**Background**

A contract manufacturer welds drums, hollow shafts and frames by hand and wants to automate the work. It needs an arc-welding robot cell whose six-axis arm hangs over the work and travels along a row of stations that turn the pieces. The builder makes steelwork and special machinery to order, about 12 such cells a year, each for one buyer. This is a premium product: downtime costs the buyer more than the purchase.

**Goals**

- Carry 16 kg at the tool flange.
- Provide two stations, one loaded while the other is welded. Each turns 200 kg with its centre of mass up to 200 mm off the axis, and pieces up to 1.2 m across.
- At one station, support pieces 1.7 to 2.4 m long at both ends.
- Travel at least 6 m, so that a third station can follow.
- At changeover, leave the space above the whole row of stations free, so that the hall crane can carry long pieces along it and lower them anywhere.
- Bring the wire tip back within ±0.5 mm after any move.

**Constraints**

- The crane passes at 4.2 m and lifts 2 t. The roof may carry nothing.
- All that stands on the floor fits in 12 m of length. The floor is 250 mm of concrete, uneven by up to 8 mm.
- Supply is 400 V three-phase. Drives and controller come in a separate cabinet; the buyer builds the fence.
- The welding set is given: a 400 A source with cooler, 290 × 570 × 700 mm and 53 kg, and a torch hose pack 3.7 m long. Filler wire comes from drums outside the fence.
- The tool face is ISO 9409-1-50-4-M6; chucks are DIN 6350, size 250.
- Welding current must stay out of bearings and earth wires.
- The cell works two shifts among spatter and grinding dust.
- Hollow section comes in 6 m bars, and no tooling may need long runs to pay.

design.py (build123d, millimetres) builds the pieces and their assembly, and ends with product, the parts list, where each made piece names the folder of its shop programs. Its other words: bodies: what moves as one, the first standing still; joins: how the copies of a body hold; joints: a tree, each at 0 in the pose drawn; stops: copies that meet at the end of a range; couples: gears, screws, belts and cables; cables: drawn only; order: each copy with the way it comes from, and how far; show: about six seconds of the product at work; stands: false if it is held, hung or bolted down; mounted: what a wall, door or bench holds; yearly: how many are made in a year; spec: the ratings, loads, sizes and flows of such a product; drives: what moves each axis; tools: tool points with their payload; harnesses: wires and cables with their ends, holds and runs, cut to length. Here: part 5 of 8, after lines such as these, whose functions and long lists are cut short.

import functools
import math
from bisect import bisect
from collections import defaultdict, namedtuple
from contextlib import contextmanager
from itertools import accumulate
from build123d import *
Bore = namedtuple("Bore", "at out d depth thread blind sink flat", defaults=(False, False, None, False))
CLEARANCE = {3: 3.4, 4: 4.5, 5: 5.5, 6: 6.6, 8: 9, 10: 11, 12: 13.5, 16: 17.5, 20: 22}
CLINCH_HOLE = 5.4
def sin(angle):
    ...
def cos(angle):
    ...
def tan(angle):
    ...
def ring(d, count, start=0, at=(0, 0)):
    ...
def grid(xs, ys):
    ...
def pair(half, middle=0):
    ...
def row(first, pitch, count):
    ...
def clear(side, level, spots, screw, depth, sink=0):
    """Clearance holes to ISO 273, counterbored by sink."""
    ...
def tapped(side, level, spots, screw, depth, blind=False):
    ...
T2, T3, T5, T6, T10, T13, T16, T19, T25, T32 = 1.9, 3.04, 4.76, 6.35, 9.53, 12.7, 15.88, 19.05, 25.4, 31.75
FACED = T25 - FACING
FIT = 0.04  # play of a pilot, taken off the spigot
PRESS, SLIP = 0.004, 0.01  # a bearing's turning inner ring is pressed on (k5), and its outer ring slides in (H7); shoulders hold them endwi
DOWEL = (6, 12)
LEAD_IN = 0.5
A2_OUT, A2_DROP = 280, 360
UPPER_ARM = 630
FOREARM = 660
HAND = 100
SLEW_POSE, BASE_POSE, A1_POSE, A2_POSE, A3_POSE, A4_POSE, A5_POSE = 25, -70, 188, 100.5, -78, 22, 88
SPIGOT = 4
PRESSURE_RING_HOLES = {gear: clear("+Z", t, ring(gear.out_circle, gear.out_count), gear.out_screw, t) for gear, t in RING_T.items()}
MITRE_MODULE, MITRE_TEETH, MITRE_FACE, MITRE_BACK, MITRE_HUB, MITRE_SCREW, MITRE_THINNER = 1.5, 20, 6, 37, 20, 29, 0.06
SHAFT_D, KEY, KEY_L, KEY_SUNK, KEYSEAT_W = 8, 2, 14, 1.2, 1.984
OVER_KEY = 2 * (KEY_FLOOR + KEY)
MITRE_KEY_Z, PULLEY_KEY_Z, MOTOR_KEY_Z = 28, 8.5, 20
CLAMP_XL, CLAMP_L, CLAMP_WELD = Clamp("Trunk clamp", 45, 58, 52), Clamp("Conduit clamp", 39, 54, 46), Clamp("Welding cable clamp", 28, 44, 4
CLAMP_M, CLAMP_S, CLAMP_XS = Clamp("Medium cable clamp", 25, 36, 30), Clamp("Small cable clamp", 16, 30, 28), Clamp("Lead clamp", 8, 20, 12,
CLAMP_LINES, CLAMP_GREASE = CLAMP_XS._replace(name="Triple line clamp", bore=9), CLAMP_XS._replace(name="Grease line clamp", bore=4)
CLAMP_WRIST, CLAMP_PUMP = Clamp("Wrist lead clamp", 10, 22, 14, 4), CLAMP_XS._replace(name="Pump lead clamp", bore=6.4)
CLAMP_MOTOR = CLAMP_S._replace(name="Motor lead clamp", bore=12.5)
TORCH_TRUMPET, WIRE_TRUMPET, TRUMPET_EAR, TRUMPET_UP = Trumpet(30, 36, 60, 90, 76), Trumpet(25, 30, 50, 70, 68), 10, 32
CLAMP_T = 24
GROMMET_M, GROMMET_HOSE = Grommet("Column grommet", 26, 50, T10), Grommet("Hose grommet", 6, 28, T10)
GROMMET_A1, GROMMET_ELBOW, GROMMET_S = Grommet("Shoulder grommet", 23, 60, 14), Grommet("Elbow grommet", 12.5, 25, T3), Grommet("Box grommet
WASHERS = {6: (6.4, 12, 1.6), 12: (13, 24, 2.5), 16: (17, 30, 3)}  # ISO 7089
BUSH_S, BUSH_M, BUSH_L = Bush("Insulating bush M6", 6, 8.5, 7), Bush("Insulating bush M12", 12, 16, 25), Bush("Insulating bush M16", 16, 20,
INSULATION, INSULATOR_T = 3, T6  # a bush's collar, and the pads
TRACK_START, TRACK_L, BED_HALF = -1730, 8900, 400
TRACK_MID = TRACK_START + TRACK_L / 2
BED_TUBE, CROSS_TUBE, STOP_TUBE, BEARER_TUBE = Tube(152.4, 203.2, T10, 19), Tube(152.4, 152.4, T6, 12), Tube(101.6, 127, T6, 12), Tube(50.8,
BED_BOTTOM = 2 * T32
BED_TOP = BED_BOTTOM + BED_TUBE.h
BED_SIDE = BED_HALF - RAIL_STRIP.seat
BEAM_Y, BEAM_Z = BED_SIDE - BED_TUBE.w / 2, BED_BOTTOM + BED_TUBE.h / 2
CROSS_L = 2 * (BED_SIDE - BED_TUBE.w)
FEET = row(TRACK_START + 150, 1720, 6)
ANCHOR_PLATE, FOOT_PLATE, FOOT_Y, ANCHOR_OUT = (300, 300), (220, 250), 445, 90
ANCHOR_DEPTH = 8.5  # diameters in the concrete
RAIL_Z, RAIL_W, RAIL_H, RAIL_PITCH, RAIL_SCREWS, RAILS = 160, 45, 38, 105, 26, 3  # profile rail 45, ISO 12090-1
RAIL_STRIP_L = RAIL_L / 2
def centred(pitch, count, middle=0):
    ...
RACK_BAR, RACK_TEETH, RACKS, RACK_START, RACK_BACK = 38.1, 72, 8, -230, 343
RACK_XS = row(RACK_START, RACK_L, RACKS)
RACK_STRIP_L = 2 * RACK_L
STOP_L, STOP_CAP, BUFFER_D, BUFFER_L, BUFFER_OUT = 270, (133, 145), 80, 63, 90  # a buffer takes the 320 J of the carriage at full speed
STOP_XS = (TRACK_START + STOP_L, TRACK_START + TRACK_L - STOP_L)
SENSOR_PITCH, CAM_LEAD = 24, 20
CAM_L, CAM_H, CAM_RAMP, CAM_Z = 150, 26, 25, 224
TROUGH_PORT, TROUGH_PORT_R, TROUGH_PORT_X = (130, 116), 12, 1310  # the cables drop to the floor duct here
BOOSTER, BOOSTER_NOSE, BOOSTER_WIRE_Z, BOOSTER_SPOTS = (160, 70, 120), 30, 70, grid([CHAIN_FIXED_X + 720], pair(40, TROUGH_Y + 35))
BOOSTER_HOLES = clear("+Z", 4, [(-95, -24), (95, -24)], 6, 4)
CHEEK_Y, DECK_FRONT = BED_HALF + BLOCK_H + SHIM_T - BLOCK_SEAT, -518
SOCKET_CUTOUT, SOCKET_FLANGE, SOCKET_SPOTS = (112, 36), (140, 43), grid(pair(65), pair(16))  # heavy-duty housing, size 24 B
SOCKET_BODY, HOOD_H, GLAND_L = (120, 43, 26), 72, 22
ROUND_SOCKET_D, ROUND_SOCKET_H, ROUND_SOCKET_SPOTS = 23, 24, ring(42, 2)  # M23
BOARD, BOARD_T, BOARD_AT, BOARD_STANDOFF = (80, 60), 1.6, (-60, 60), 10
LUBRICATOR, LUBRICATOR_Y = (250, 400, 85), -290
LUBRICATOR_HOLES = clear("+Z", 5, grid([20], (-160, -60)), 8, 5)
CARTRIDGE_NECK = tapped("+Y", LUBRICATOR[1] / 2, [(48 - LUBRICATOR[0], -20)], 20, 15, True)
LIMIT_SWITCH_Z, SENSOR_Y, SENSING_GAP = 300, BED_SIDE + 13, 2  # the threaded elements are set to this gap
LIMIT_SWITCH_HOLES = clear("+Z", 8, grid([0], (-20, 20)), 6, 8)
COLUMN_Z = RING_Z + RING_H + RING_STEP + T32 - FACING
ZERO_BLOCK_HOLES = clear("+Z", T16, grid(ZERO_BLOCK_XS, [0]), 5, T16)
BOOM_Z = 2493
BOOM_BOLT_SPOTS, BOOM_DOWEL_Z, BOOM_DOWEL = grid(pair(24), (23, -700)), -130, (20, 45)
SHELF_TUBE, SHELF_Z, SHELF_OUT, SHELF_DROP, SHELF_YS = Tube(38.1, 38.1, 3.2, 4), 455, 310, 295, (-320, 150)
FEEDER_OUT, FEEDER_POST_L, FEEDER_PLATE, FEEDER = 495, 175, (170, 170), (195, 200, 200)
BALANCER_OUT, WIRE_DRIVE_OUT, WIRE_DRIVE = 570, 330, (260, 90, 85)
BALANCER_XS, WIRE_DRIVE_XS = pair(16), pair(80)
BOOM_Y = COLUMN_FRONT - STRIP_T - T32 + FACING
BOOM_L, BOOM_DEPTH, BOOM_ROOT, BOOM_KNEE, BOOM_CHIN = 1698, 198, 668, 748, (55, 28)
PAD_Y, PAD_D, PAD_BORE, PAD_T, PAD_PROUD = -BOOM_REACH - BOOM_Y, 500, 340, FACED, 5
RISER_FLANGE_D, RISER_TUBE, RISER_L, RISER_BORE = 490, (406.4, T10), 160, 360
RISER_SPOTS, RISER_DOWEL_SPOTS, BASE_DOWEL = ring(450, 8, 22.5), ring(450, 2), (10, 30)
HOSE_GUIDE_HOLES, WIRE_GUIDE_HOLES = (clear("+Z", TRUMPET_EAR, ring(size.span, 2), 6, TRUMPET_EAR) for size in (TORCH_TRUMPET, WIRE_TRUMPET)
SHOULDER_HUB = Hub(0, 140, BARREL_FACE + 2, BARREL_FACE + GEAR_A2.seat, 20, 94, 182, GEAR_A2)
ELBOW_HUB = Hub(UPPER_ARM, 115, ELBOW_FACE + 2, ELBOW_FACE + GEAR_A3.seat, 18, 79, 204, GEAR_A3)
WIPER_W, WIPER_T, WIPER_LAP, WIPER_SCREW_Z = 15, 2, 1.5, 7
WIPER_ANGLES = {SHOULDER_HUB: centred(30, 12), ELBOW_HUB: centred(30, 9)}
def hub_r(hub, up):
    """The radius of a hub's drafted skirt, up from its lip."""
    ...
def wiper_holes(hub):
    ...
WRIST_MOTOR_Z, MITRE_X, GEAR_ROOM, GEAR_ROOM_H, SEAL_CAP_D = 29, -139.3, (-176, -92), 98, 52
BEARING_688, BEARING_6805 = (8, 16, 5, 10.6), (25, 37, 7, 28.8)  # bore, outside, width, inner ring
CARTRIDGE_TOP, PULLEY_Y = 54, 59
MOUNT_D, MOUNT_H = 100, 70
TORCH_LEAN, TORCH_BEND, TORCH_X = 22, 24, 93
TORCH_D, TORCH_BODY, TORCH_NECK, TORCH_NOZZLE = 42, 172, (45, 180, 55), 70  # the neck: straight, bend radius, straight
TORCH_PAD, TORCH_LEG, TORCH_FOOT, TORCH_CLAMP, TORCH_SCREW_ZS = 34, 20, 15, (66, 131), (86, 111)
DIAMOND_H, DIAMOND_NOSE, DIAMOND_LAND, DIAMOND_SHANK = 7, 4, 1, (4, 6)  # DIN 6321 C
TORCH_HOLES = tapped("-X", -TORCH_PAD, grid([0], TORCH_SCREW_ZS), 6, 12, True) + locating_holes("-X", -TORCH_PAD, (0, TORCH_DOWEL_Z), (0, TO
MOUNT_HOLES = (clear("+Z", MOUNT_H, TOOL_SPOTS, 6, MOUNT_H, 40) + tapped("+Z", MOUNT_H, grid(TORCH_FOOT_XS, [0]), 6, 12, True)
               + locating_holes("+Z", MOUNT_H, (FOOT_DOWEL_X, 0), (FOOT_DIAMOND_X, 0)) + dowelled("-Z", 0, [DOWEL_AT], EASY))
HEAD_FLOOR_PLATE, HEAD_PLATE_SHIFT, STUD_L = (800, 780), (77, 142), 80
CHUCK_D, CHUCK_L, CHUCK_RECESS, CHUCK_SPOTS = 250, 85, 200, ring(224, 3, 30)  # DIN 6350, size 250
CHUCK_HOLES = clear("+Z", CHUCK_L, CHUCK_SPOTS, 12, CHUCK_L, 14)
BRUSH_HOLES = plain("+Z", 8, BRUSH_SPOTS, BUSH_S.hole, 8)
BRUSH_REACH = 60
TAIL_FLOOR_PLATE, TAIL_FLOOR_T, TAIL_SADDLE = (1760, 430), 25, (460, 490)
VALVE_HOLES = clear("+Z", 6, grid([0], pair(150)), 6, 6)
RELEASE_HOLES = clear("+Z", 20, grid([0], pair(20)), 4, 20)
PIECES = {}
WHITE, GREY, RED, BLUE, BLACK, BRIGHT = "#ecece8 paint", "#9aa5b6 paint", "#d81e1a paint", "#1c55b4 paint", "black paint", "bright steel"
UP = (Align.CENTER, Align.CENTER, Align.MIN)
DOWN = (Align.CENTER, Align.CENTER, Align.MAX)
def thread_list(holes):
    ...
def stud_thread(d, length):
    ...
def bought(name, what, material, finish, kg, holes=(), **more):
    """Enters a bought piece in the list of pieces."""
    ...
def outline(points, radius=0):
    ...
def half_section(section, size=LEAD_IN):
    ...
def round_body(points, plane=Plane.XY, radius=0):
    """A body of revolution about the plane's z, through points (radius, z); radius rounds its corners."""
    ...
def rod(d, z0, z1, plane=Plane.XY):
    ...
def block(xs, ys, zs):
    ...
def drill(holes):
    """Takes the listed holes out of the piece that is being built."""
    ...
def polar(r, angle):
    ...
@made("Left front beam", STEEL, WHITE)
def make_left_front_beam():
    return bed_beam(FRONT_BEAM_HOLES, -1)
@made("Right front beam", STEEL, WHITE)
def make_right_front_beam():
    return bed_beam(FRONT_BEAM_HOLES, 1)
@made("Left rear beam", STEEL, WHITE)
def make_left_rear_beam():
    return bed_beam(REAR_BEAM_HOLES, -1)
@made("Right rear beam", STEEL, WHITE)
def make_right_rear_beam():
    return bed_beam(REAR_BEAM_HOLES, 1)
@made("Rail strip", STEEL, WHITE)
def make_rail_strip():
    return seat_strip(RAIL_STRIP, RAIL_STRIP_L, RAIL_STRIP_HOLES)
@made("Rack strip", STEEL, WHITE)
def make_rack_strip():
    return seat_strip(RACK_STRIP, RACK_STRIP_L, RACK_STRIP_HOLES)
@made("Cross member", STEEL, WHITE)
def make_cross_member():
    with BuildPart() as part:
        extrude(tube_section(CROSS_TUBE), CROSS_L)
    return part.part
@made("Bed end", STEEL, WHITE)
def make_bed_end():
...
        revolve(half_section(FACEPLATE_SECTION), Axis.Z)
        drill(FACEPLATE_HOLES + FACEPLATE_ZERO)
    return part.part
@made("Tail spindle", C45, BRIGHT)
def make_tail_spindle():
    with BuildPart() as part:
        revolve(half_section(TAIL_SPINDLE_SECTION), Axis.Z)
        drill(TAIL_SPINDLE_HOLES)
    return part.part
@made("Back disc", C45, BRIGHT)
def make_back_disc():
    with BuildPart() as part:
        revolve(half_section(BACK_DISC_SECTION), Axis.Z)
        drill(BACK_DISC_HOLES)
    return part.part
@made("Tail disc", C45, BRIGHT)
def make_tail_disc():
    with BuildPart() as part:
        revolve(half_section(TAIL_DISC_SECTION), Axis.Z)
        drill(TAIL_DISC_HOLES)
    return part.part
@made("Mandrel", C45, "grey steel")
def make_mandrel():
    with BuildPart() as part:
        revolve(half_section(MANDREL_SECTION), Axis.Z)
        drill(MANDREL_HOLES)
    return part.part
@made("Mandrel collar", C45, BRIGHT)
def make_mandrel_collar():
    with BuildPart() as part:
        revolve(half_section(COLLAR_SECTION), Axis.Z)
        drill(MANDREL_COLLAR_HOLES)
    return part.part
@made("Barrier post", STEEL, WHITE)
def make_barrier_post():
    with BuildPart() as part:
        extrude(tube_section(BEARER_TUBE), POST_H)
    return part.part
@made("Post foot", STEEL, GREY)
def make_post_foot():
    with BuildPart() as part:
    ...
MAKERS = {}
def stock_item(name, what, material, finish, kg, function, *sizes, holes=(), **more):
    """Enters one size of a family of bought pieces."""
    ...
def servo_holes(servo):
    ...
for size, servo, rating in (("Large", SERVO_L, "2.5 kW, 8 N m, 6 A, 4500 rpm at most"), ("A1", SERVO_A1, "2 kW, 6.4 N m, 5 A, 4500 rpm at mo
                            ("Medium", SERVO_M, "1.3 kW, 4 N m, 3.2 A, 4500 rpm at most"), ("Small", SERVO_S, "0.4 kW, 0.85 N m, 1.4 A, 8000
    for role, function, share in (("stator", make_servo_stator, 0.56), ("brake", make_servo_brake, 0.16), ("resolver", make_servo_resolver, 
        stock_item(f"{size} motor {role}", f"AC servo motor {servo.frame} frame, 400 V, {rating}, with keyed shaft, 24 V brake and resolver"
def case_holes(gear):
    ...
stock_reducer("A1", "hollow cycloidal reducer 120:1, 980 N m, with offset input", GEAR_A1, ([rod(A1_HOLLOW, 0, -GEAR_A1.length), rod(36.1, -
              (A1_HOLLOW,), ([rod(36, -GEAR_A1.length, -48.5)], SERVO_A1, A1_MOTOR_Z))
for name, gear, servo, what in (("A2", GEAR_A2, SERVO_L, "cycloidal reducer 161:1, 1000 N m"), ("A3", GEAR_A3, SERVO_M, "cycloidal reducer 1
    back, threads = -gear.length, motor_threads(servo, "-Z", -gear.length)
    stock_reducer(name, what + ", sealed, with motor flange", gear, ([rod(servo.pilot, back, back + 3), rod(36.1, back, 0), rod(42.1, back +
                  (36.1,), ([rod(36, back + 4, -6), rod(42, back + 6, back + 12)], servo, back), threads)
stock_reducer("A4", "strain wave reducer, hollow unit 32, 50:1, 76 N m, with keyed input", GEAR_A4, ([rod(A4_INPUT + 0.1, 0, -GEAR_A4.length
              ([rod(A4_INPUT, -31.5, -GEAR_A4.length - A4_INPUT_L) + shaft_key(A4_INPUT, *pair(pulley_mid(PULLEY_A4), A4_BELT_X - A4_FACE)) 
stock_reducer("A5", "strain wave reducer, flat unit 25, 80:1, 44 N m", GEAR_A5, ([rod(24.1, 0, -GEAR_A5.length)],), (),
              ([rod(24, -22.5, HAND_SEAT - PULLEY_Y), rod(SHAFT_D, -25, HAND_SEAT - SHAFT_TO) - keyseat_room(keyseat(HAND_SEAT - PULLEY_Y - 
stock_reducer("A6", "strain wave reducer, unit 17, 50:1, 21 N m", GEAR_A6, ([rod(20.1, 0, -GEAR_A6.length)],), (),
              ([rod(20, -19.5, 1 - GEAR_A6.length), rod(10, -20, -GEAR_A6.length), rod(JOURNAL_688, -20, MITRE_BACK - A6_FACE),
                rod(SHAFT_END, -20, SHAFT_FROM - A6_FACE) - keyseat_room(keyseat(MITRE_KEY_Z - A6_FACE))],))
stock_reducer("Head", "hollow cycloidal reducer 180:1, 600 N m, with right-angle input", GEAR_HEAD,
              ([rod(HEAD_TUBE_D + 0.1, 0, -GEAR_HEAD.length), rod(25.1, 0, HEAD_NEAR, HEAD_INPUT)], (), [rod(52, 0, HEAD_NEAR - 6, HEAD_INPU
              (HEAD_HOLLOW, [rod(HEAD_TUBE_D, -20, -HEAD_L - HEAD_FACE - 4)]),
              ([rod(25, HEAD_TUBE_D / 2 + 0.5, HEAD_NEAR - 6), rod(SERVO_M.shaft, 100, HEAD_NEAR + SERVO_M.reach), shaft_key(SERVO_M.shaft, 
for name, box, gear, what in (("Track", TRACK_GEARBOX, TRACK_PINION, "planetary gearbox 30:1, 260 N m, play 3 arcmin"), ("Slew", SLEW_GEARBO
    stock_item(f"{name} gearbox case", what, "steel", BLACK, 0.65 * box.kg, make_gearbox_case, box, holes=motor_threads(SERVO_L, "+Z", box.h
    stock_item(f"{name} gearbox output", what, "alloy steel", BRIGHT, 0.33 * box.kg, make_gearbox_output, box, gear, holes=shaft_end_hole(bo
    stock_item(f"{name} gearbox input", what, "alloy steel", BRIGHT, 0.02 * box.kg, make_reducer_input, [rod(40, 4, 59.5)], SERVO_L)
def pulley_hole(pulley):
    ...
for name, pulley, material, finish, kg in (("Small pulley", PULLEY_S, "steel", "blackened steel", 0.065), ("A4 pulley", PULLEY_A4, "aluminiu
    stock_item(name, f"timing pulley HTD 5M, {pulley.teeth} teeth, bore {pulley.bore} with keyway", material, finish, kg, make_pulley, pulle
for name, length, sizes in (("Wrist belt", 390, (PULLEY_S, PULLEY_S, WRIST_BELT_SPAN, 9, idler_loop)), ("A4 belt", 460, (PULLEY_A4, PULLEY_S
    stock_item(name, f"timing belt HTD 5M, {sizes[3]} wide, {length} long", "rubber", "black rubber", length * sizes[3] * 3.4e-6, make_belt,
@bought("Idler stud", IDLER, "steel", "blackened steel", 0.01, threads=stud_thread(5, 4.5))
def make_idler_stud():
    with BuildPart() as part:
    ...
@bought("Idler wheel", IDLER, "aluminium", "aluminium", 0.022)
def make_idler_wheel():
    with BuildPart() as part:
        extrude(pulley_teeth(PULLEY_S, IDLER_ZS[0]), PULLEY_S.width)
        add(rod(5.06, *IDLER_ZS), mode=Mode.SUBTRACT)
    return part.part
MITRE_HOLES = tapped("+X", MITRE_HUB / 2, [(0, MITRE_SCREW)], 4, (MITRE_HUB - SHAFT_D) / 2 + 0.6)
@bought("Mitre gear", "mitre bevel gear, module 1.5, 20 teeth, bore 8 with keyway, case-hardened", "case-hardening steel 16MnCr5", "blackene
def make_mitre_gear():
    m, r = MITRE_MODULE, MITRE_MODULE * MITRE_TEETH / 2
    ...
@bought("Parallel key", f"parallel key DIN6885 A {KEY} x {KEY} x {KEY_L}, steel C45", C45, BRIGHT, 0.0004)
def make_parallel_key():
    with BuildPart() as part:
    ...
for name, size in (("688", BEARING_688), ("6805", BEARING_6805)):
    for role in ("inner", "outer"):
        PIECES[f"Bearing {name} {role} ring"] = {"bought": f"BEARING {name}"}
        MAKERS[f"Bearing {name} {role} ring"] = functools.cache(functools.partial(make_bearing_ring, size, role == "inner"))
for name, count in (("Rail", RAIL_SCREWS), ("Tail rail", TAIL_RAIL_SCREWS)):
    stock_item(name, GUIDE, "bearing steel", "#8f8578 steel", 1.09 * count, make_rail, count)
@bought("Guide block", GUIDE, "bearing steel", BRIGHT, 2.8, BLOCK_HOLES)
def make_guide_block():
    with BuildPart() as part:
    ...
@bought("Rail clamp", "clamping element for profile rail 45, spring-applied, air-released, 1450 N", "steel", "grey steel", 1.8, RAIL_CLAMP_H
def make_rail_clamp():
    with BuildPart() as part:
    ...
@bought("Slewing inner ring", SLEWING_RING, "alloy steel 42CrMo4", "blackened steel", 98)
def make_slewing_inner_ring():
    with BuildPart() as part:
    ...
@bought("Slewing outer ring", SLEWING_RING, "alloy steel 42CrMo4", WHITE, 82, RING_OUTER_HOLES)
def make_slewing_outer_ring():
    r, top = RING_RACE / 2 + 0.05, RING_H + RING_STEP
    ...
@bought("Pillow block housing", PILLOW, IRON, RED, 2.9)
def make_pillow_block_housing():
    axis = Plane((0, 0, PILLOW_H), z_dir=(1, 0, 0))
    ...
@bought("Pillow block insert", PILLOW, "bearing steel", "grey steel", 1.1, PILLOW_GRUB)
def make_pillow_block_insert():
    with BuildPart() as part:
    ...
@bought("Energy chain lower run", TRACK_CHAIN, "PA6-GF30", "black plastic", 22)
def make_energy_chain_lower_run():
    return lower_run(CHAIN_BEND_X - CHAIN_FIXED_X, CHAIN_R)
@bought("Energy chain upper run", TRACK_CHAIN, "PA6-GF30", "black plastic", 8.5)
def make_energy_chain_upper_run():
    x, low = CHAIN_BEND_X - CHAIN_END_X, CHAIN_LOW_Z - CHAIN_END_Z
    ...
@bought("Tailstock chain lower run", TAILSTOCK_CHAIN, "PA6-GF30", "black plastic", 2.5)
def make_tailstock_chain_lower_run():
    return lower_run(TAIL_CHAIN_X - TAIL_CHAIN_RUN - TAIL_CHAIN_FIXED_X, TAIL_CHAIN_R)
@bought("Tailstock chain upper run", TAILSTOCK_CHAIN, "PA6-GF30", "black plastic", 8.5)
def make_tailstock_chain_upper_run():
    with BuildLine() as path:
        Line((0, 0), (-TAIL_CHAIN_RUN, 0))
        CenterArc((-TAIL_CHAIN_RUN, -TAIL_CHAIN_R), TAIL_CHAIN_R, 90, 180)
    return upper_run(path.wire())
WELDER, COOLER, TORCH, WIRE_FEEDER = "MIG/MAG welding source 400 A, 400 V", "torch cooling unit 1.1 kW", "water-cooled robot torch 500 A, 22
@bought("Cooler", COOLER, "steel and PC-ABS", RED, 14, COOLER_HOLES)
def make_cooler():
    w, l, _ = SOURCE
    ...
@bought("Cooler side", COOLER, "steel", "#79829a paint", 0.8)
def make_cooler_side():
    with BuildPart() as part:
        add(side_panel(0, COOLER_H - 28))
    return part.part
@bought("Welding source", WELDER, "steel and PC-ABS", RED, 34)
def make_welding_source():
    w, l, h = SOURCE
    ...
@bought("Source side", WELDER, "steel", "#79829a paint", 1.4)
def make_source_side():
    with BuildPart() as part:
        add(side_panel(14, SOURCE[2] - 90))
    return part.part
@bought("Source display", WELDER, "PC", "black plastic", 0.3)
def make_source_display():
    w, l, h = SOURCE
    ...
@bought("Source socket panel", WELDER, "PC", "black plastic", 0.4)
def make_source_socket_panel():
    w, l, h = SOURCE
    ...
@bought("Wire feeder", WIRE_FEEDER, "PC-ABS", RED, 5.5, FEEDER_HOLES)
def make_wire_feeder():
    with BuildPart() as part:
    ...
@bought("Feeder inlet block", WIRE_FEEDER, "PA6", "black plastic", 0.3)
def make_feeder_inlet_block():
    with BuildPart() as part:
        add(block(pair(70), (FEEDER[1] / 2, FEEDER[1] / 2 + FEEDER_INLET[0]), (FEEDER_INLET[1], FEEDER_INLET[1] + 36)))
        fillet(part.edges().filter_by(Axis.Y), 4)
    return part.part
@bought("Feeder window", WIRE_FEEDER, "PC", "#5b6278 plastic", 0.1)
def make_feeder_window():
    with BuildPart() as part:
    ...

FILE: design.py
@bought("Feeder torch socket", WIRE_FEEDER, "PA6", "black plastic", 0.3)
def make_feeder_torch_socket():
    with BuildPart() as part:
        with BuildSketch(Plane((0, -FEEDER[1] / 2, FEEDER[2] / 2), x_dir=(1, 0, 0), z_dir=(0, -1, 0))):
            RectangleRounded(FEEDER[0] - 36, 90, 10)
        extrude(amount=5)
        add(rod(54, -FEEDER[1] / 2, -FEEDER[1] / 2 - 40, along_y(0, FEEDER[2] / 2)))
        add([rod(28, -FEEDER[1] / 2, -FEEDER[1] / 2 - 20, along_y(x, FEEDER[2] / 2)) for x in pair(55)])  # its locking knobs
    return part.part


WIRE_DRIVE_HOLES = tapped("-Z", 0, grid(WIRE_DRIVE_XS, [0]), 6, 12, True)
BALANCER_HOLES = tapped("-Z", 0, grid(BALANCER_XS, [0]), 6, 10)
BALANCER_DROP, BALANCER_AXLE = 92, 20

HOSE_BALANCER = "tool balancer reel 2 to 3 kg, with a hook"  # it carries the hose pack while the torch is changed


@bought("Cold wire drive", "cold wire drive unit", "aluminium", "#2c2c30 paint", 3.2, WIRE_DRIVE_HOLES)
def make_cold_wire_drive():
    l, w, h = WIRE_DRIVE
    with BuildPart() as part:
        add([block(pair(l / 2), pair(w / 2), (0, 26)), block((l / 2 - 90, l / 2), pair(w / 2), (0, h)), rod(62, 10 - l / 2, l / 2 - 10, Plane((0, 0, 52), z_dir=(1, 0, 0)))])
        drill(WIRE_DRIVE_HOLES)
    return part.part


@bought("Wire booster", "pneumatic wire feed booster, constant push to 40 N, with quick couplings for inlet and outlet", "aluminium", "#2c2c30 paint", 2.2)
def make_wire_booster():
    l, w, _ = BOOSTER
    with BuildPart() as part:
        Box(*BOOSTER, align=UP)
        fillet(part.edges().filter_by(Axis.X).group_by(Axis.Z)[-1], 8)
        add([block(pair(l / 2 + BOOSTER_NOSE), pair(w / 2), (0, 4)), rod(20, *pair(l / 2 + BOOSTER_NOSE), Plane((0, 0, BOOSTER_WIRE_Z), z_dir=(1, 0, 0)))])
        drill(BOOSTER_HOLES)
    return part.part


@bought("Balancer hook", HOSE_BALANCER, "steel", "black plastic", 0.25)
def make_balancer_hook():
    """It hangs from the reel's axle, whose other end is a handle."""
    axle = along_y(0, BALANCER_DROP)
    with BuildPart() as part:
        with BuildLine(Plane.YZ) as path:
            Line((-45, BALANCER_DROP), (-45, 225))
            CenterArc((-11, 225), 34, 180, -200)
        with BuildSketch(Plane((0, -45, BALANCER_DROP))):
            Circle(7)
        sweep(path=path.wire())
        add(rod(BALANCER_AXLE, -56, 115, axle))
    return part.part


@bought("Hose balancer", HOSE_BALANCER, "steel", RED, 0.7, BALANCER_HOLES)
def make_hose_balancer():
    with BuildPart() as part:
        add(rod(84, -20, 20, along_y(0, BALANCER_DROP)))
        fillet(part.edges().filter_by(GeomType.CIRCLE), 12)
        add(rod(BALANCER_AXLE, -20, 20, along_y(0, BALANCER_DROP)), mode=Mode.SUBTRACT)
        add([block(pair(26), pair(12), (0, 10)), block(pair(8), pair(4), (0, 60))])
        drill(BALANCER_HOLES)
    return part.part


@bought("Collision mount", "torch collision mount 100", "aluminium", "aluminium", 1.0, MOUNT_HOLES)
def make_collision_mount():
    with BuildPart() as part:
        revolve(half_section([(0, -4), (31.5 - FIT, -4), (31.5 - FIT, 0), (MOUNT_D - 8, 0), (MOUNT_D - 8, 12), (MOUNT_D - 16, 12), (MOUNT_D - 16, 32), (MOUNT_D, 32), (MOUNT_D, 52), (MOUNT_D - 14, MOUNT_H), (0, MOUNT_H)]), Axis.Z)
        drill(MOUNT_HOLES)
    return part.part


@bought("Collision mount boot", "torch collision mount 100", "rubber", "black rubber", 0.07)
def make_collision_mount_boot():
    with BuildPart() as part:
        revolve(half_section([(MOUNT_D - 16, 12), (MOUNT_D + 8, 12), (MOUNT_D + 8, 32), (MOUNT_D - 16, 32)], 3), Axis.Z)
    return part.part


def torch_neck_path():
    with BuildLine(Plane.XZ) as path:
        Line((0, TORCH_BODY), (0, TORCH_BODY + TORCH_NECK[0]))
        bend = CenterArc((-TORCH_NECK[1], TORCH_BODY + TORCH_NECK[0]), TORCH_NECK[1], 0, TORCH_BEND)
        PolarLine(bend @ 1, TORCH_NECK[2], 90 + TORCH_BEND)
    return path.wire()


@bought("Torch body", TORCH, "aluminium", "grey steel", 0.8, TORCH_HOLES)
def make_torch_body():
    with BuildPart() as part:
        revolve(half_section([(0, 0), (34, 0), (TORCH_D, 30), (TORCH_D, 136), (TORCH_D + 8, 136), (TORCH_D + 8, 156), (26, TORCH_BODY), (0, TORCH_BODY)]), Axis.Z)
        add([rod(TORCH_D + 14, *TORCH_CLAMP), block((-TORCH_PAD, 0), pair(15), TORCH_CLAMP)])
        drill(TORCH_HOLES)
    return part.part


@bought("Torch neck", TORCH, "brass", "chrome", 0.4)
def make_torch_neck():
    with BuildPart() as part:
        with BuildSketch(Plane.XY.offset(TORCH_BODY)):
            Circle(10)
        sweep(path=torch_neck_path())
    return part.part


@bought("Gas nozzle", TORCH, "copper", "copper", 0.12)
def make_gas_nozzle():
    with BuildPart() as part:
        revolve(half_section([(0, 0), (29, 0), (29, TORCH_NOZZLE - 25), (21, TORCH_NOZZLE), (17, TORCH_NOZZLE), (22, 20), (8, 20), (6, TORCH_NOZZLE), (0, TORCH_NOZZLE)], 0), Axis.Z)
    return part.part


WIRE_TIP = Plane((0, 0, TORCH_NOZZLE + 18), x_dir=(1, 0, 0), z_dir=(0, -sin(38), -cos(38)))  # it looks back from the arc along the cold wire
WIRE_GUIDE_L = 150


@bought("Cold wire guide", "cold wire guide tube with tip and insulated neck clamp", "brass", "chrome", 0.22)
def make_cold_wire_guide():
    with BuildPart() as part:
        add([block(pair(16), (-84, 8), (-22, -4)), round_body([(0, 22), (1.5, 22), (3, 36), (3, 50), (4.5, 50), (4.5, WIRE_GUIDE_L), (0, WIRE_GUIDE_L)], WIRE_TIP)])
        add([rod(20, -30, 0), block(pair(10), (0, 10), (-30, 0))], mode=Mode.SUBTRACT)
        add([block((way * 6, way * 16), (-90, -16), (-30, 0)) for way in (1, -1)], mode=Mode.SUBTRACT)
        add(rod(10, 16, 24, Plane((0, 2, -13), z_dir=(1, 0, 0))))  # its clamping screw
    return part.part


@bought("Chuck", "three-jaw lathe chuck 250 to DIN 6350, front mounting", "steel", BRIGHT, 27)
def make_chuck():
    with BuildPart() as part:
        revolve(half_section([(65, SPIGOT + 1), (CHUCK_RECESS, SPIGOT + 1), (CHUCK_RECESS, 0), (CHUCK_D, 0), (CHUCK_D, CHUCK_L), (65, CHUCK_L)]), Axis.Z)
        with PolarLocations(0, 3, 90):
            add([block((14, r), pair(16), (CHUCK_L, CHUCK_L + h)) for r, h in ((120, 22), (85, 44), (52, 85))])
        drill(CHUCK_HOLES + [Bore((*polar(CHUCK_D / 2, a), CHUCK_L / 2), (*polar(1, a), 0), 20, 12) for a in (0, 120, 240)])
    return part.part


@bought("Current brush", "welding current brush 400 A in a sprung holder", "brass", "copper", 0.6)
def make_current_brush():
    with BuildPart() as part:
        add([block(pair(30), pair(12), (0, 8)), block(pair(13), pair(12), (0, 78)), block(pair(13), (12 - BRUSH_REACH, 50), (50, 78)), block(pair(10), (-0.02 - BRUSH_REACH, 0), (53, 75))])  # its spring presses it on
        drill(BRUSH_HOLES)
    return part.part


# ================================================================ bought fittings
SOCKET_HOLES = clear("+Z", 4, SOCKET_SPOTS, 4, 4)
MAINS_HOLES = clear("+Z", 4, grid([0], pair(52)), 4, 4)
REGULATOR_HOLES = clear("+Z", 4, ring(64, 2), 4, 4)
SPRAY_CUP_HOLES = tapped("-Z", 0, [(0, 0)], 8, 16, True)


@bought("Buffer", "rubber crane buffer 80 x 63 with M12 stud, 400 J", "rubber", "black rubber", 0.5, threads=stud_thread(12, 12))
def make_buffer():
    with BuildPart() as part:
        Cylinder(BUFFER_D / 2, BUFFER_L, align=UP)
        fillet(part.edges().sort_by(Axis.Z)[-1], 5)
        Cylinder(6, 12, align=DOWN)
    return part.part


@bought("Sealing cap", "rubber sealing cap for a cored hole of 52", "rubber NBR", "black rubber", 0.02)
def make_sealing_cap():
    with BuildPart() as part:
        outside, inside = SEAL_CAP_D + 1.6, SEAL_CAP_D - 6.4  # its rim is squeezed by a fifth
        revolve(half_section([(inside, 0), (outside, 0), (outside, 7), (0, 7), (0, 4), (inside, 4)], 1), Axis.Z)
    return part.part


def make_anchor(d, grip):
    with BuildPart() as part:
        add([rod(d, -grip, 1.8 * d), rod(1.85 * d, 0, 3)])  # drawn as far as the concrete
        with BuildSketch():
            RegularPolygon(0.75 * d, 6, major_radius=False)
        extrude(amount=0.9 * d + 3)
    return part.part


for name, d, grip in (("Floor anchor", 20, 2 * T32), ("Short floor anchor", 20, TAIL_FLOOR_T), ("Small floor anchor", 12, T6), ("Chain anchor", 6, 4)):
    stock_item(name, f"bonded anchor M{d} x {round(grip + (ANCHOR_DEPTH + 1.8) * d, -1):.0f} with nut and washer", "steel", "blackened steel", (0.17 + grip / 400) * (d / 20) ** 3, make_anchor, d, grip)


GREASER = "electric piston grease pump 24 V, 0.35 A, 70 bar, with timer and five-way progressive distributor"  # the longest line takes 18 bar


@bought("Lubricator cartridge", "grease container, NLGI 2, with threaded neck M20", "PA6", "black plastic", 1,
        threads=[thread | {"male": True} for thread in thread_list(CARTRIDGE_NECK)])
def make_lubricator_cartridge():
    l, w, h = LUBRICATOR
    with BuildPart() as part:
        add(block((-l, 95 - l), (w / 2, w / 2 + 220), (12 - h, 35)))
        fillet(part.edges().filter_by(Axis.Y), 5)
        add([rod(neck.d, -neck.depth, 0, Plane(neck.at, z_dir=neck.out)) for neck in CARTRIDGE_NECK])
    return part.part


@bought("Lubricator", GREASER, "steel", WHITE, 4, CARTRIDGE_NECK)
def make_lubricator():
    l, w, h = LUBRICATOR
    with BuildPart() as part:
        add(block((-l, -1), pair(w / 2), (12 - h, 12)))
        fillet(part.edges(), 5)
        add([block((-10, 34), (-180, -40), (0, 5)), block((-200, -90), (0, 150), (12, 45))])
        with Locations(*[(x, y, 45) for x, y in grid((-180, -110), row(20, 36, 4))]):
            Cylinder(7, 18, align=UP)
        drill(LUBRICATOR_HOLES + CARTRIDGE_NECK)
    return part.part


@bought("Limit switch", "inductive multiple position sensor, three two-wire M12 elements, range 4 mm, 24 V", "aluminium", "grey steel", 0.5)
def make_limit_switch():
    """x toward the bed, y up, z along the track."""
    reach = CHEEK_Y + T25 / 2 - SENSOR_Y
    with BuildPart() as part:
        add([block(pair(12), pair(30), (0, 8)), block((12, reach + 9), pair(28), (0, 3 * SENSOR_PITCH))])
        add([rod(12, -20, CAM_Z + CAM_H + SENSING_GAP - LIMIT_SWITCH_Z, along_y(reach, z)) for z in row(SENSOR_PITCH / 2, SENSOR_PITCH, 3)])
        drill(LIMIT_SWITCH_HOLES)
    return part.part


CONNECTOR, CEE = "heavy-duty connector, size 24 B, with six spring-terminal modules and EMC glands", "CEE appliance inlet with its connector, 400 V 32 A"
ROUND_SOCKET_HOLES = clear("+Z", 4, ROUND_SOCKET_SPOTS, 4, 4)
GLAND_D, BACK_SHELL = 42, 50
MAINS_AXIS = Plane((0, 0, 75), x_dir=(0, 1, 0), z_dir=(-cos(20), 0, sin(20)))


def bulkhead_socket(depth):
    with BuildPart() as part:
        with BuildSketch():
            RectangleRounded(*SOCKET_FLANGE, 4)
        extrude(amount=4)
        Box(*SOCKET_BODY, align=UP)
        Box(SOCKET_CUTOUT[0] - 1, SOCKET_CUTOUT[1] - 1, depth, align=DOWN)
        drill(SOCKET_HOLES)
    return part.part


@bought("Panel socket", CONNECTOR, "aluminium", "grey steel", 0.32)
def make_panel_socket():
    return bulkhead_socket(14)


@bought("Closed socket", CONNECTOR, "aluminium", "grey steel", 0.45)
def make_closed_socket():
    """A back shell with a gland covers its contacts and grips the cables."""
    with BuildPart() as part:
        add([bulkhead_socket(BACK_SHELL), rod(SOCKET_CUTOUT[1] - 2, 0, -BACK_SHELL - GLAND_L)])
    return part.part


@bought("Hood", CONNECTOR, "aluminium", "grey steel", 0.42)
def make_hood():
    with BuildPart() as part:
        Box(*SOCKET_BODY[:2], HOOD_H, align=UP)
        fillet(part.edges().filter_by(lambda e: e.center().Z > 1), 6)
        add(rod(GLAND_D, 0, HOOD_H + GLAND_L))
    return part.part


@bought("Round socket", "M23 flange socket", "brass", "chrome", 0.06)
def make_round_socket():
    with BuildPart() as part:
        with BuildSketch():
            SlotOverall(54, ROUND_SOCKET_D + 6)
        extrude(amount=4)
        add([rod(ROUND_SOCKET_D, 0, ROUND_SOCKET_H), rod(ROUND_SOCKET_D - 1, 0, -14)])
        drill(ROUND_SOCKET_HOLES)
    return part.part


@bought("Mains inlet", CEE, "PA6", "#d81e1a plastic", 0.35)
def make_mains_inlet():
    """IEC 60309: the pins are on the box, on the load's side."""
    with BuildPart() as part:
        add([block(pair(40), pair(60), (0, 4)), block(pair(38), pair(40), (0, 70)), rod(88, -70, 40, MAINS_AXIS)])
        drill(MAINS_HOLES)
    return part.part


@bought("Mains connector", CEE, "PA6", "#d81e1a plastic", 0.25)
def make_mains_connector():
    """The supply ends in its shrouded contact tubes."""
    with BuildPart() as part:
        add([rod(66, 40, 120), rod(36, 120, 150)])
    return part.part


@bought("Release valve", "3/2 push-button valve G1/8, spring return", "aluminium", "aluminium", 0.15)
def make_release_valve():
    with BuildPart() as part:
        add([block(pair(15), pair(46), (0, 20)), rod(16, 0, 32), rod(24, 32, 38)])
        drill(RELEASE_HOLES)
    return part.part


@bought("Grease nipple", "grease nipple DIN 71412 A, M6", "steel", "zinc steel", 0.003, threads=stud_thread(6, 5.5))
def make_grease_nipple():
    with BuildPart() as part:
        with BuildSketch():
            RegularPolygon(3.5, 6, major_radius=False)
        extrude(amount=3)
        add(round_body([(0, -5.5), (3, -5.5), (3, 3), (2.45, 4.4), (2.45, 5.8), (3.25, 6.8), (3.25, 7.9), (1.6, 10.5), (0, 10.5)]))
    return part.part


@bought("Tube plug", "ribbed end plug for square tube 38.1 x 3.2", "PE", "black plastic", 0.008)
def make_tube_plug():
    shank = SHELF_TUBE.w - 2 * SHELF_TUBE.wall + 0.08
    with BuildPart() as part:
        with BuildSketch():
            RectangleRounded(SHELF_TUBE.w, SHELF_TUBE.h, SHELF_TUBE.r)
        extrude(amount=5)
        fillet(part.edges().group_by(Axis.Z)[-1], 2)
        with BuildSketch():
            RectangleRounded(shank, shank, 3)
            RectangleRounded(shank - 4, shank - 4, 1, mode=Mode.SUBTRACT)
        extrude(amount=-14)
    return part.part


@bought("Sight glass", "press-in sight glass for a 20 mm bore, ribbed shank", "polyamide", "#c8b070 plastic", 0.006)
def make_sight_glass():
    with BuildPart() as part:
        add([rod(29, 0, 7), rod(20.2, -6, 0)])
        add(rod(16, 4, 7), mode=Mode.SUBTRACT)
    return part.part


@bought("Port edging", "rubber edge trim for sheet of 3", "rubber", "black rubber", 0.025)
def make_port_edging():
    with BuildPart() as part:
        for less, z0, z1 in ((-8, -2, 0), (0, 0, T3), (-8, T3, T3 + 2)):
            with BuildSketch(Plane.XY.offset(z0)):
                RectangleRounded(TROUGH_PORT[0] - less, TROUGH_PORT[1] - less, TROUGH_PORT_R - less / 2)
                RectangleRounded(TROUGH_PORT[0] - 4, TROUGH_PORT[1] - 4, TROUGH_PORT_R - 2, mode=Mode.SUBTRACT)
            extrude(amount=z1 - z0)
    return part.part


def make_wiper(hub):
    ends, r, arc = (-WIPER_LAP, WIPER_W - WIPER_LAP), hub_r(hub, WIPER_SCREW_Z) + WIPER_T, 2 * WIPER_ANGLES[hub][-1] + 10
    with BuildPart() as part:
        revolve(Rot(0, 0, -arc / 2) * (Plane.XZ * outline([(hub_r(hub, z), z) for z in ends] + [(r, z) for z in ends[::-1]])), Axis.Z, arc)
        drill(wiper_holes(hub))
    return part.part


for name, hub in (("Shoulder wiper", SHOULDER_HUB), ("Elbow wiper", ELBOW_HUB)):
    stock_item(name, f"silicone rubber strip {WIPER_W} x {WIPER_T}", "rubber", "black rubber", 0.0025 * len(WIPER_ANGLES[hub]), make_wiper, hub, flexible=True)


@bought("Air regulator", "filter regulator G1/4", "aluminium", "aluminium", 0.3)
def make_air_regulator():
    with BuildPart() as part:
        add([block(pair(40), pair(12), (0, 4)), block(pair(21), pair(22), (0, 44)), rod(34, -95, 60, along_y(0, 24))])
        drill(REGULATOR_HOLES)
    return part.part


@bought("Spray cup", "anti-spatter spray cup on a stem, with its tank and a poppet that the torch trips", "aluminium", BLACK, 0.35, SPRAY_CUP_HOLES)
def make_spray_cup():
    with BuildPart() as part:
        revolve(half_section([(0, 0), (26, 0), (26, 24), (12, 28), (12, 65), (104, 65), (104, 112), (96, 112), (96, 70), (0, 70)]), Axis.Z)
        drill(SPRAY_CUP_HOLES)
    return part.part


@bought("Air manifold", "air manifold with self-closing couplings", "aluminium", "aluminium", 1.2)
def make_air_manifold():
    with BuildPart() as part:
        add([block(pair(30), pair(162), (0, 6)), block(pair(30), pair(135), (0, 60))])
        with Locations(*[(x, y, 60) for x, y in grid(pair(14), row(-110, 44, 6))]):
            Cylinder(8, 20, align=UP)
        drill(VALVE_HOLES)
    return part.part


def clamp_holes(clamp):
    return clear("+Z", clamp.height, ring(clamp.span, 2), clamp.screw, clamp.height)


def make_cable_clamp(clamp):
    with BuildPart() as part:
        Box(clamp.span + 14, CLAMP_T, clamp.height, align=UP)
        add(rod(clamp.bore, -CLAMP_T, CLAMP_T, along_y(0, clamp.height / 2)), mode=Mode.SUBTRACT)
        drill(clamp_holes(clamp))
    return part.part


def trumpet(size):
    flare, half = 5 * size.hose, size.length / 2
    mouth = size.bore / 2 + flare - math.sqrt(flare ** 2 - half ** 2)
    with BuildPart() as part:
        with BuildSketch(Plane.XZ) as sketch:
            with BuildLine():
                ThreePointArc((mouth, -half), (size.bore / 2, 0), (mouth, half))
                Polyline((mouth, half), (size.outside / 2, half), (size.outside / 2, -half), (mouth, -half))
            make_face()
            fillet(sketch.vertices().group_by(Axis.X)[0], 4)
        revolve(axis=Axis.Z)
    return part.part


@bought("Torch hose guide", "split trumpet guide for a hose of 30, with foot", "PA6", "black plastic", 0.2)
def make_torch_hose_guide():
    with BuildPart() as part:
        with BuildSketch():
            RectangleRounded(TORCH_TRUMPET.span + 16, 50, 6)
        extrude(amount=TRUMPET_EAR)
        add(along_y(0, TRUMPET_UP).location * trumpet(TORCH_TRUMPET))
        drill(HOSE_GUIDE_HOLES)
    return part.part


@bought("Wire conduit guide", "split trumpet guide for a hose of 25, with flange", "PA6", "black plastic", 0.12)
def make_wire_conduit_guide():
    with BuildPart() as part:
        with BuildSketch():
            Circle(WIRE_TRUMPET.span / 2 + 8)
            Circle(WIRE_TRUMPET.outside / 2 - 1, mode=Mode.SUBTRACT)
        extrude(amount=TRUMPET_EAR)
        add(trumpet(WIRE_TRUMPET))
        drill(WIRE_GUIDE_HOLES)
    return part.part


def make_grommet(size):
    with BuildPart() as part:
        revolve(half_section([(size.bore, -3), (size.hole + 6, -3), (size.hole + 6, 0), (size.hole, 0), (size.hole, size.wall), (size.hole + 6, size.wall),
                              (size.hole + 6, size.wall + 3), (size.bore, size.wall + 3)], 0.8), Axis.Z)
    return part.part


for size in (CLAMP_XL, CLAMP_L, CLAMP_WELD, CLAMP_M, CLAMP_S, CLAMP_XS, CLAMP_WRIST, CLAMP_LINES, CLAMP_GREASE, CLAMP_PUMP, CLAMP_MOTOR):
    stock_item(size.name, f"split cable clamp block, bore {size.bore}", "PP", "black plastic", size.span * size.height / 62000, make_cable_clamp, size)
for size in (GROMMET_M, GROMMET_A1, GROMMET_S, GROMMET_HOSE, GROMMET_ELBOW):
    stock_item(size.name, f"split rubber cable grommet {size.bore} x {size.hole}", "rubber", "black rubber", size.hole * (size.wall + 6) / 35000, make_grommet, size)


def make_screw(kind, d, length):
    key = {3: 2.5, 4: 3, 5: 4, 6: 5, 8: 6, 10: 8, 12: 10, 16: 14, 20: 17}[d]
    with BuildPart() as part:
        Cylinder(d / 2, length, align=DOWN)
        chamfer(part.edges().sort_by(Axis.Z)[0], min(0.12 * d, 0.6))
        if kind == "ISO4017":
            with BuildSketch():
                RegularPolygon(0.75 * d, 6, major_radius=False)
            extrude(amount=0.625 * d)
            return part.part
        top, key = {"ISO4762": (d, key), "ISO7380": (0.55 * d, 0.64 * d), "ISO10642": (0, 0.64 * d), "ISO4026": (0, d / 2)}[kind]
        if kind == "ISO4762":
            Cylinder({3: 5.5, 4: 7, 5: 8.5, 6: 10, 8: 13, 10: 16}.get(d, 1.5 * d) / 2, top, align=UP)
        if kind == "ISO7380":
            Cone({4: 7.6, 5: 9.5, 6: 10.5}[d] / 2, 0.5 * d, top, align=UP)
        if kind == "ISO10642":
            Cone(0.5 * d, 1.12 * d, 0.62 * d, align=DOWN)
        with BuildSketch(Plane.XY.offset(top)):
            RegularPolygon(key / 2, 6, major_radius=False)
        extrude(amount=-0.55 * (top or 0.7 * d), mode=Mode.SUBTRACT)
    return part.part

PIECES |= {"Clinch nut": {"bought": "CLINCH M4"}, "Lock nut": {"bought": "ISO7040 M6"}}


@functools.cache
def make_clinch_nut():
    with BuildPart() as part:
        add([rod(7.9, 0, 2), rod(CLINCH_HOLE, -0.9, 0)])  # the shank's serration isn't drawn
        Hole(2)
    return part.part


@functools.cache
def make_lock_nut():
    with BuildPart() as part:
        with BuildSketch():
            RegularPolygon(5, 6, major_radius=False)
        extrude(amount=5.2)
        Cylinder(4.4, 7, align=UP)
        Hole(3)
    return part.part


def make_dowel(d, length):
    with BuildPart() as part:
        Cylinder(d / 2, length, align=UP)
        chamfer(part.edges().filter_by(GeomType.CIRCLE), d / 10)
    return part.part


@bought("Diamond pin", f"diamond locating pin DIN 6321 C {DOWEL[0]} x {DIAMOND_H}, hardened", "steel", BRIGHT, 0.0014)
def make_diamond_pin():
    r = (DOWEL[0] - SLIP) / 2  # g6
    flanks = [(r, -DIAMOND_LAND / 2), (r, DIAMOND_LAND / 2), (0, DIAMOND_LAND / 2 + r * tan(30))]
    with BuildPart() as part:
        add(round_body([(0, 0), (r, 0), (r, DIAMOND_H - DIAMOND_NOSE), (r - DIAMOND_NOSE * tan(15), DIAMOND_H), (0, DIAMOND_H)]))
        with BuildSketch():
            Polygon(*flanks, *[(-x, -y) for x, y in flanks], align=None)
        extrude(amount=DIAMOND_H, mode=Mode.INTERSECT)
        Cylinder(DIAMOND_SHANK[0] / 2, DIAMOND_SHANK[1], align=DOWN)
        chamfer(part.edges().sort_by(Axis.Z)[0], LEAD_IN)
    return part.part


def make_nut(d, across, height):
    with BuildPart() as part:
        with BuildSketch():
            RegularPolygon(across / 2, 6, major_radius=False)
            Circle(d / 2, mode=Mode.SUBTRACT)
        extrude(amount=height)
    return part.part


def make_washer(bore, outside, t):
    with BuildPart() as part:
        Cylinder(outside / 2, t, align=UP)
        Hole(bore / 2)
    return part.part


def make_stud(d, length):
    with BuildPart() as part:
        Cylinder(d / 2, length, align=DOWN)
    return part.part


def make_bush(bush):
    with BuildPart() as part:
        Cylinder(WASHERS[bush.screw][1] / 2 + 1, INSULATION, align=UP)
        Cylinder(bush.hole / 2 - 0.1, bush.length, align=DOWN)
        Hole(bush.screw / 2 + 0.15)
    return part.part


for name, standard, function, *sizes in (*((name, "ISO2338 {}x{}".format(*size), make_dowel, *size) for name, size in (("Dowel", DOWEL), ("Base dowel", BASE_DOWEL), ("Boom dowel", BOOM_DOWEL))),
                                         *((f"Washer M{d}", f"ISO7089 M{d}", make_washer, *size) for d, size in WASHERS.items()), ("Stud", f"ROD M16x{STUD_L}", make_stud, 16, STUD_L),
                                         ("Jam nut", "ISO4032 M10", make_nut, 10, 16, 8.4), ("Stud nut", "ISO4032 M16", make_nut, 16, 24, 14.8)):
    PIECES[name], MAKERS[name] = {"bought": standard}, functools.cache(functools.partial(function, *sizes))
for size in (BUSH_S, BUSH_M, BUSH_L):
    stock_item(size.name, f"insulating shoulder bush for M{size.screw}, glass-epoxy G10", "FR4", "#b9c28a plastic", size.screw ** 2 / 27000, make_bush, size)


@bought("Standoff", "hexagon standoff M3 x 10, tapped through", "brass", "brass", 0.002, tapped("+Z", BOARD_STANDOFF, [(0, 0)], 3, BOARD_STANDOFF))
def make_standoff():
    with BuildPart() as part:
        with BuildSketch():
            RegularPolygon(2.75, 6, major_radius=False)
            Circle(1.5, mode=Mode.SUBTRACT)
        extrude(amount=BOARD_STANDOFF)
    return part.part


# ================================================================ where each copy lies, in the order of assembly
PLACES, BODIES, JOINS, MOUNTED, STEPS = defaultdict(list), defaultdict(list, floor=[]), [], [], [[]]
OVER = Rot(180, 0, 0)
HERE = Location()


def on_x(x, y=0, z=0):
    """A plate's x along y, its y up, its thickness toward +x."""
    return Plane((x, y, z), x_dir=(0, 1, 0), z_dir=(1, 0, 0)).location


def on_y(y, x=0, z=0):
    """A plate's x along x, its y up, its thickness toward -y."""
    return Plane((x, y, z), x_dir=(1, 0, 0), z_dir=(0, -1, 0)).location


def frame(at, x, z):
    return Plane(at, x_dir=x, z_dir=z).location


def point(place, *at):
    return [round(v, 3) for v in (place * Pos(*at)).position]


def way_of(place, *way):
    return [round(v, 6) for v in (place * Pos(*way)).position - place.position]


def copy(piece, body, place):
    PLACES[piece].append(place)
    BODIES[body].append(f"{piece}-{len(PLACES[piece])}")
    return BODIES[body][-1]


def fit(piece, body, *places, way=(0, 0, 1), travel=120, **more):
    """Puts copies in place, each from the given way in its own frame."""
    names, by_way = [], defaultdict(list)
    for place in places:
        names.append(copy(piece, body, place))
        by_way[tuple(way_of(place, *way))].append(names[-1])
    STEPS[-1] += [{"put": put, **(more or {"from": w, "travel": travel})} for w, put in by_way.items()]
    return names


def unit(parts, way, travel=150, **more):
    """Puts the parts (piece, body, place) of one bought unit in together."""
    names = [copy(*part) for part in parts]
    STEPS[-1].append({"put": names, **(more or {"from": way_of(parts[0][2], *way), "travel": travel})})
    return names


@contextmanager
def aside(name, way, travel):
    STEPS.append([])
    yield
    steps = STEPS.pop()
    STEPS[-1] += [{"group": name, "steps": steps}, {"put": ["@" + name], "from": way, "travel": travel}]


def join(how, these, those):
    JOINS.extend([a, b, how] for a in these for b in those)


def weld(these, those):
    join("weld", these, those)  # MAG fillet seams
    return these


# Cap screws are of grade 12.9, the others 8.8 or 10.9. All that have no lock nut are set in thread locker, but for earth studs and the screws of lids.
# Those whose heads bear on bare aluminium get 60% of their grade's torque.
SCREW_NAMES = {"ISO4762": "Cap screw", "ISO4017": "Hexagon bolt", "ISO7380": "Button screw", "ISO10642": "Countersunk screw", "ISO4026": "Set screw"}


def screw_piece(kind, d, length):
    name = f"{SCREW_NAMES[kind]} M{d}x{length}"
    PIECES.setdefault(name, {"bought": f"{kind} M{d}x{length}"})
    MAKERS.setdefault(name, functools.cache(functools.partial(make_screw, kind, d, length)))
    return name


def screws(length, body, place, holes, kind="ISO4762", back=False, then=(), via=(), spread=False):
    """A screw in each clearance hole of a placed piece, from its mouth or from the back.

    Where the way on isn't straight, they leave by further moves (then), one by one through points (via), or outward from the piece's z (spread).
    """
    holes = [h for h in holes if not h.thread and h.d in CLEARANCE.values()]
    piece = screw_piece(kind, next(m for m, hole in CLEARANCE.items() if hole == holes[0].d), length)
    seats = [place * Plane(h.at, z_dir=h.out).location * (Pos(0, 0, -h.depth) * OVER if back else Pos(0, 0, -h.sink[1] if h.sink else 0)) for h in holes]
    if then:
        return fit(piece, body, *seats, path=[way_of(seats[0], 0, 0, length + 1), *then])
    if not (via or spread):
        return fit(piece, body, *seats, travel=length + 1)
    for h, seat in zip(holes, seats):
        spots = [Vector(p) for p in (point(seat, 0, 0, 0), point(seat, 0, 0, length + 1), *via)]
        fit(piece, body, seat, path=[tuple(b - a) for a, b in zip(spots, spots[1:])] + [way_of(place, *h.at[:2], 0)] * spread)


def behind(place, holes):
    return [place * Plane(h.at, z_dir=h.out).location * Pos(0, 0, -h.depth) * OVER for h in holes]


def clinch_nuts(sheet, body, place, holes):
    """A nut pressed into each clinch hole of a sheet."""
    join("press", fit("Clinch nut", body, *behind(place, [h for h in holes if h.d == CLINCH_HOLE]), travel=10), sheet)
    return sheet


def sheet_with_nuts(piece, body, place, holes):
    return clinch_nuts(fit(piece, body, place), body, place, holes)


def set_screw(length, body, place, hole, shaft):
    fit(screw_piece("ISO4026", hole.d, length), body, place * on_x(shaft / 2 + length, 0, hole.at[2]), travel=hole.depth + 2)


def motor(size, servo, body, axis, place, length, then=(), **more):
    parts = [(f"{size} motor {role}", f"{axis} rotor" if role == "rotor" else body, place) for role in ("stator", "brake", "resolver", "rotor")]
    MOTORS[axis] = Motor(servo, body, place, *unit(parts, (0, 0, -1), servo.length + servo.reach, **more))
    if length:
        screws(length, body, place, servo_holes(servo), then=then)


def reducer(name, gear, bodies, place, length, output=None, drive=None, back=False, then=()):
    parts = unit([(f"{name} reducer {role}", body, at or place) for role, body, at in zip(("case", "output", "input"), bodies, (place, output, drive))], (0, 0, -1 if back else 1), 2 * gear.length + 20)
    screws(length, bodies[0], place, case_holes(gear), back=back, then=then)
    return parts


def output_screws(name, gear, length, body, place, travel=100):
    fit(f"{name} pressure ring", body, place, travel=travel)
    screws(length, body, place, PRESSURE_RING_HOLES[gear])


def key(body, place, shaft, way=1):
    """A key is tapped into its seat; a motor's shaft comes with its own."""
    if shaft:
        join("press", fit("Parallel key", body, place, path=[way_of(place, 2 * KEY, 0, 0), way_of(place, 0, 0, 2 * way * KEY_L)]), shaft)


def pulley(piece, size, body, place, shaft=()):
    key(body, place * Pos(0, 0, PULLEY_KEY_Z), shaft)
    name, = fit(piece, body, place, travel=40)
    set_screw(8 if size.screw == 4 else 10, body, place, *pulley_hole(size), OVER_KEY if size.bore == SHAFT_D else size.bore)
    return name


def mitre(body, place, axis, toward, gap, shaft=()):
    """A mitre gear whose apex lies at the place's origin, with a tooth or a gap toward its mate."""
    place = place * frame((0, 0, 0), toward, axis) * Rot(0, 0, gap * 180 / MITRE_TEETH)
    key(body, place * Pos(0, 0, MITRE_KEY_Z), shaft, -1)
    name, = fit("Mitre gear", body, place, way=(0, 0, -1), travel=40)
    set_screw(5, body, place, *MITRE_HOLES, OVER_KEY)
    return name


def bearing(size, fixed, turning, place, way, shaft):
    rings = unit([(f"Bearing {size} outer ring", fixed, place), (f"Bearing {size} inner ring", turning, place)], (0, 0, way), 50)
    join("press", rings[1:], shaft)


def cross_shaft(fixed, turning, place, toward):
    """A shaft slides into its cartridge or the trunnion with one bearing and its mitre gear on it; the other bearing is then pressed on from outside."""
    with aside(turning, way_of(place, 0, 0, -1), 75):
        SHAFTS[turning] = place * frame((0, 0, 0), toward, (0, 0, 1)) * Rot(0, 0, 180 / MITRE_TEETH)
        shaft = KEYED[turning] = fit("Cross shaft", turning, SHAFTS[turning])
        bearing("688", fixed, turning, place * Pos(0, 0, MITRE_BACK), -1, shaft)
        gear = mitre(turning, place, (0, 0, 1), toward, True, shaft)
    bearing("688", fixed, turning, place * Pos(0, 0, PULLEY_Y - BEARING_688[2]), 1, shaft)
    return gear


def clamp(size, body, place, length, path=()):
    name, = fit(size.name, body, place, **({"path": path} if path else {"travel": 50}))
    if length:
        screws(length, body, place, clamp_holes(size), then=path)
    return {"by": name, "at": point(place, 0, 0, size.height / 2), "along": way_of(place, 0, 1, 0)}


def grommet(size, body, place, wall, way=1):
    names = fit(size.name, body, place, way=(0, 0, way), travel=30)
    join("snap", names, wall)
    return {"by": names[0], "at": point(place, 0, 0, size.wall / 2), "along": way_of(place, 0, 0, 1)}


def socket(body, place, length, piece="Panel socket", **more):
    name, hood = unit([(piece, body, place), ("Hood", body, place * Pos(0, 0, SOCKET_BODY[2]))], (0, 0, 1), 40, **more)
    screws(length, body, place, SOCKET_HOLES)
    return name, place, hood


def screwed_in(piece, body, place, holes):
    return fit(piece, body, *[place * Plane(h.at, z_dir=h.out).location for h in holes], travel=20)


def plug(body, place, holes):
    """A socket plug that shuts a port for grease or for a gauge."""
    screwed_in(screw_piece("ISO4026", 10, 10), body, place, holes)


def dowels(piece, keeper, body, place, holes, depth):
    join("press", fit(piece, body, *[place * Plane(h.at, z_dir=h.out).location * Pos(0, 0, -depth) for h in holes], travel=2 * depth), keeper)


def zero_block(body, place):
    fit("Zero block", body, place, travel=30)
    screws(25, body, place, ZERO_BLOCK_HOLES)


def washered_screws(length, body, place, holes):
    """M6 screws on washers, for plastic."""
    fit("Washer M6", body, *[place * Plane(h.at, z_dir=h.out).location for h in holes], travel=length)
    screws(length, body, place * Pos(Vector(holes[0].out) * WASHERS[6][2]), holes)


def insulated_screws(length, bush, body, place, holes, then=()):
    """A bush, a washer and a screw in each hole."""
    for piece, z in ((bush.name, 0), (f"Washer M{bush.screw}", INSULATION), (screw_piece("ISO4762", bush.screw, length), INSULATION + WASHERS[bush.screw][2])):
        fit(piece, body, *[place * Pos(h.at) * Pos(0, 0, z - (h.sink[1] if h.sink else 0)) for h in holes], path=[way_of(place, 0, 0, length + 1), *then])


def earth_stud(name, body, place, holes, length=10):
    """A screw of its own for an earth wire's ring, on a spot that is left bare."""
    hole, = holes
    stud, = fit(screw_piece("ISO4017", 6, length), body, place * Plane(hole.at, z_dir=hole.out).location, travel=length + 1)
    EARTHS[name] = (stud, place, hole)


def anchors(piece, place, holes):
    MOUNTED.extend(fit(piece, "floor", *[place * Pos(h.at) for h in holes if not h.thread]))


Motor = namedtuple("Motor", "servo body place stator brake resolver rotor")
MOTORS, GEARS, HOLDS, SOCKETS, BELTS, MITRES, SHAFTS, KEYED, EARTHS = ({} for _ in range(9))
COLUMN = Pos(0, 0, COLUMN_Z) * Rot(0, 0, SLEW_POSE)
BOOM = COLUMN * Pos(0, BOOM_Y, BOOM_Z)
PAD = BOOM * Pos(0, PAD_Y, -BOOM_DEPTH - PAD_PROUD) * Rot(0, 0, BASE_POSE)
BASE = PAD * Pos(0, 0, -RISER_L - 2 * FACED)
SHOULDER = BASE * Rot(0, 0, A1_POSE - SLEW_POSE - BASE_POSE)
UPPER = SHOULDER * Pos(A2_OUT, 0, -A2_DROP) * Rot(0, A2_POSE, 0)
ELBOW = UPPER * Pos(UPPER_ARM, 0, 0) * Rot(0, A3_POSE, 0)
CONE = ELBOW * Rot(A4_POSE, 0, 0)
WRIST = CONE * Pos(FOREARM, 0, 0)
KNUCKLE = WRIST * Rot(0, A5_POSE, 0)
TOOL = KNUCKLE * on_x(HAND)


# ---------------------------------------------------------------- track
def seat_strips(piece, length, xs, place, beams):
    """A line of strips, welded to each other and to the left or the right beam."""
    last = []
    for x in xs:
        under = [beam for beam, way in zip(beams, (-1, 1)) if way * (x - TRACK_MID) + length / 2 > 1]
        last = weld(fit(piece, "floor", Pos(x, 0) * place), under + last)


FOOT_PLACES = [Pos(x, 0) * Rot(0, 0, turn) * Pos(0, FOOT_Y) for x in FEET for turn in (180, 0)]
MOUNTED += fit("Anchor plate", "floor", *FOOT_PLACES)
STOP_CAP_PLACES = [frame((x, -BED_SIDE - STOP_CAP[0] / 2, RAIL_Z), (0, -1, 0), (way, 0, 0)) for x, way in zip(STOP_XS, (1, -1))]
with aside("bed", (0, 0, 1), 300):
    halves = []
    for half, turn, xs, stop_x, cap in zip(("Left", "Right"), (180, 0), (FEET[:3], FEET[3:]), (TRACK_START, STOP_XS[1]), STOP_CAP_PLACES):
        beams = fit(f"{half} front beam", "floor", Pos(TRACK_MID, -BEAM_Y, BEAM_Z), travel=220)
        members = fit("Cross member", "floor", *[Pos(x, -CROSS_L / 2, BEAM_Z) * Rot(0, 0, 90) for x in xs], way=(1, 0, 0))
        beams += fit(f"{half} rear beam", "floor", Pos(TRACK_MID, BEAM_Y, BEAM_Z), way=(0, 1, 0), travel=220)
        weld(members, beams)
        for beam, side in zip(beams, (180, 0)):
            weld(fit("Foot plate", "floor", *[Pos(x, 0) * Rot(0, 0, side) * Pos(0, FOOT_Y, T32) for x in xs], way=(0, 0, -1)), [beam])
        weld(fit("Bed end", "floor", Pos(TRACK_MID, 0) * Rot(0, 0, turn) * on_x(TRACK_L / 2, 0, BED_BOTTOM)), beams)
        stop = weld(fit("Stop block", "floor", Pos(stop_x, -BED_SIDE - STOP_TUBE.w / 2, RAIL_Z), way=(0, -1, 0)), beams[:1])
        weld(fit("Stop cap", "floor", cap, cap * Pos(0, 0, -STOP_L) * OVER), stop)
        halves.append(beams)
    for left, right in zip(*halves):
        weld([right], [left])
    for k, turn in enumerate((0, 180)):
        seat_strips("Rail strip", RAIL_STRIP_L, centred(RAIL_STRIP_L, 2 * RAILS, TRACK_MID), Rot(0, 0, turn) * on_y(-BED_SIDE, 0, RAIL_Z - RAIL_W / 2), [beams[k] for beams in halves])
    seat_strips("Rack strip", RACK_STRIP_L, RACK_XS[1::2], Pos(0, RACK_BACK, BED_TOP), [beams[1] for beams in halves])
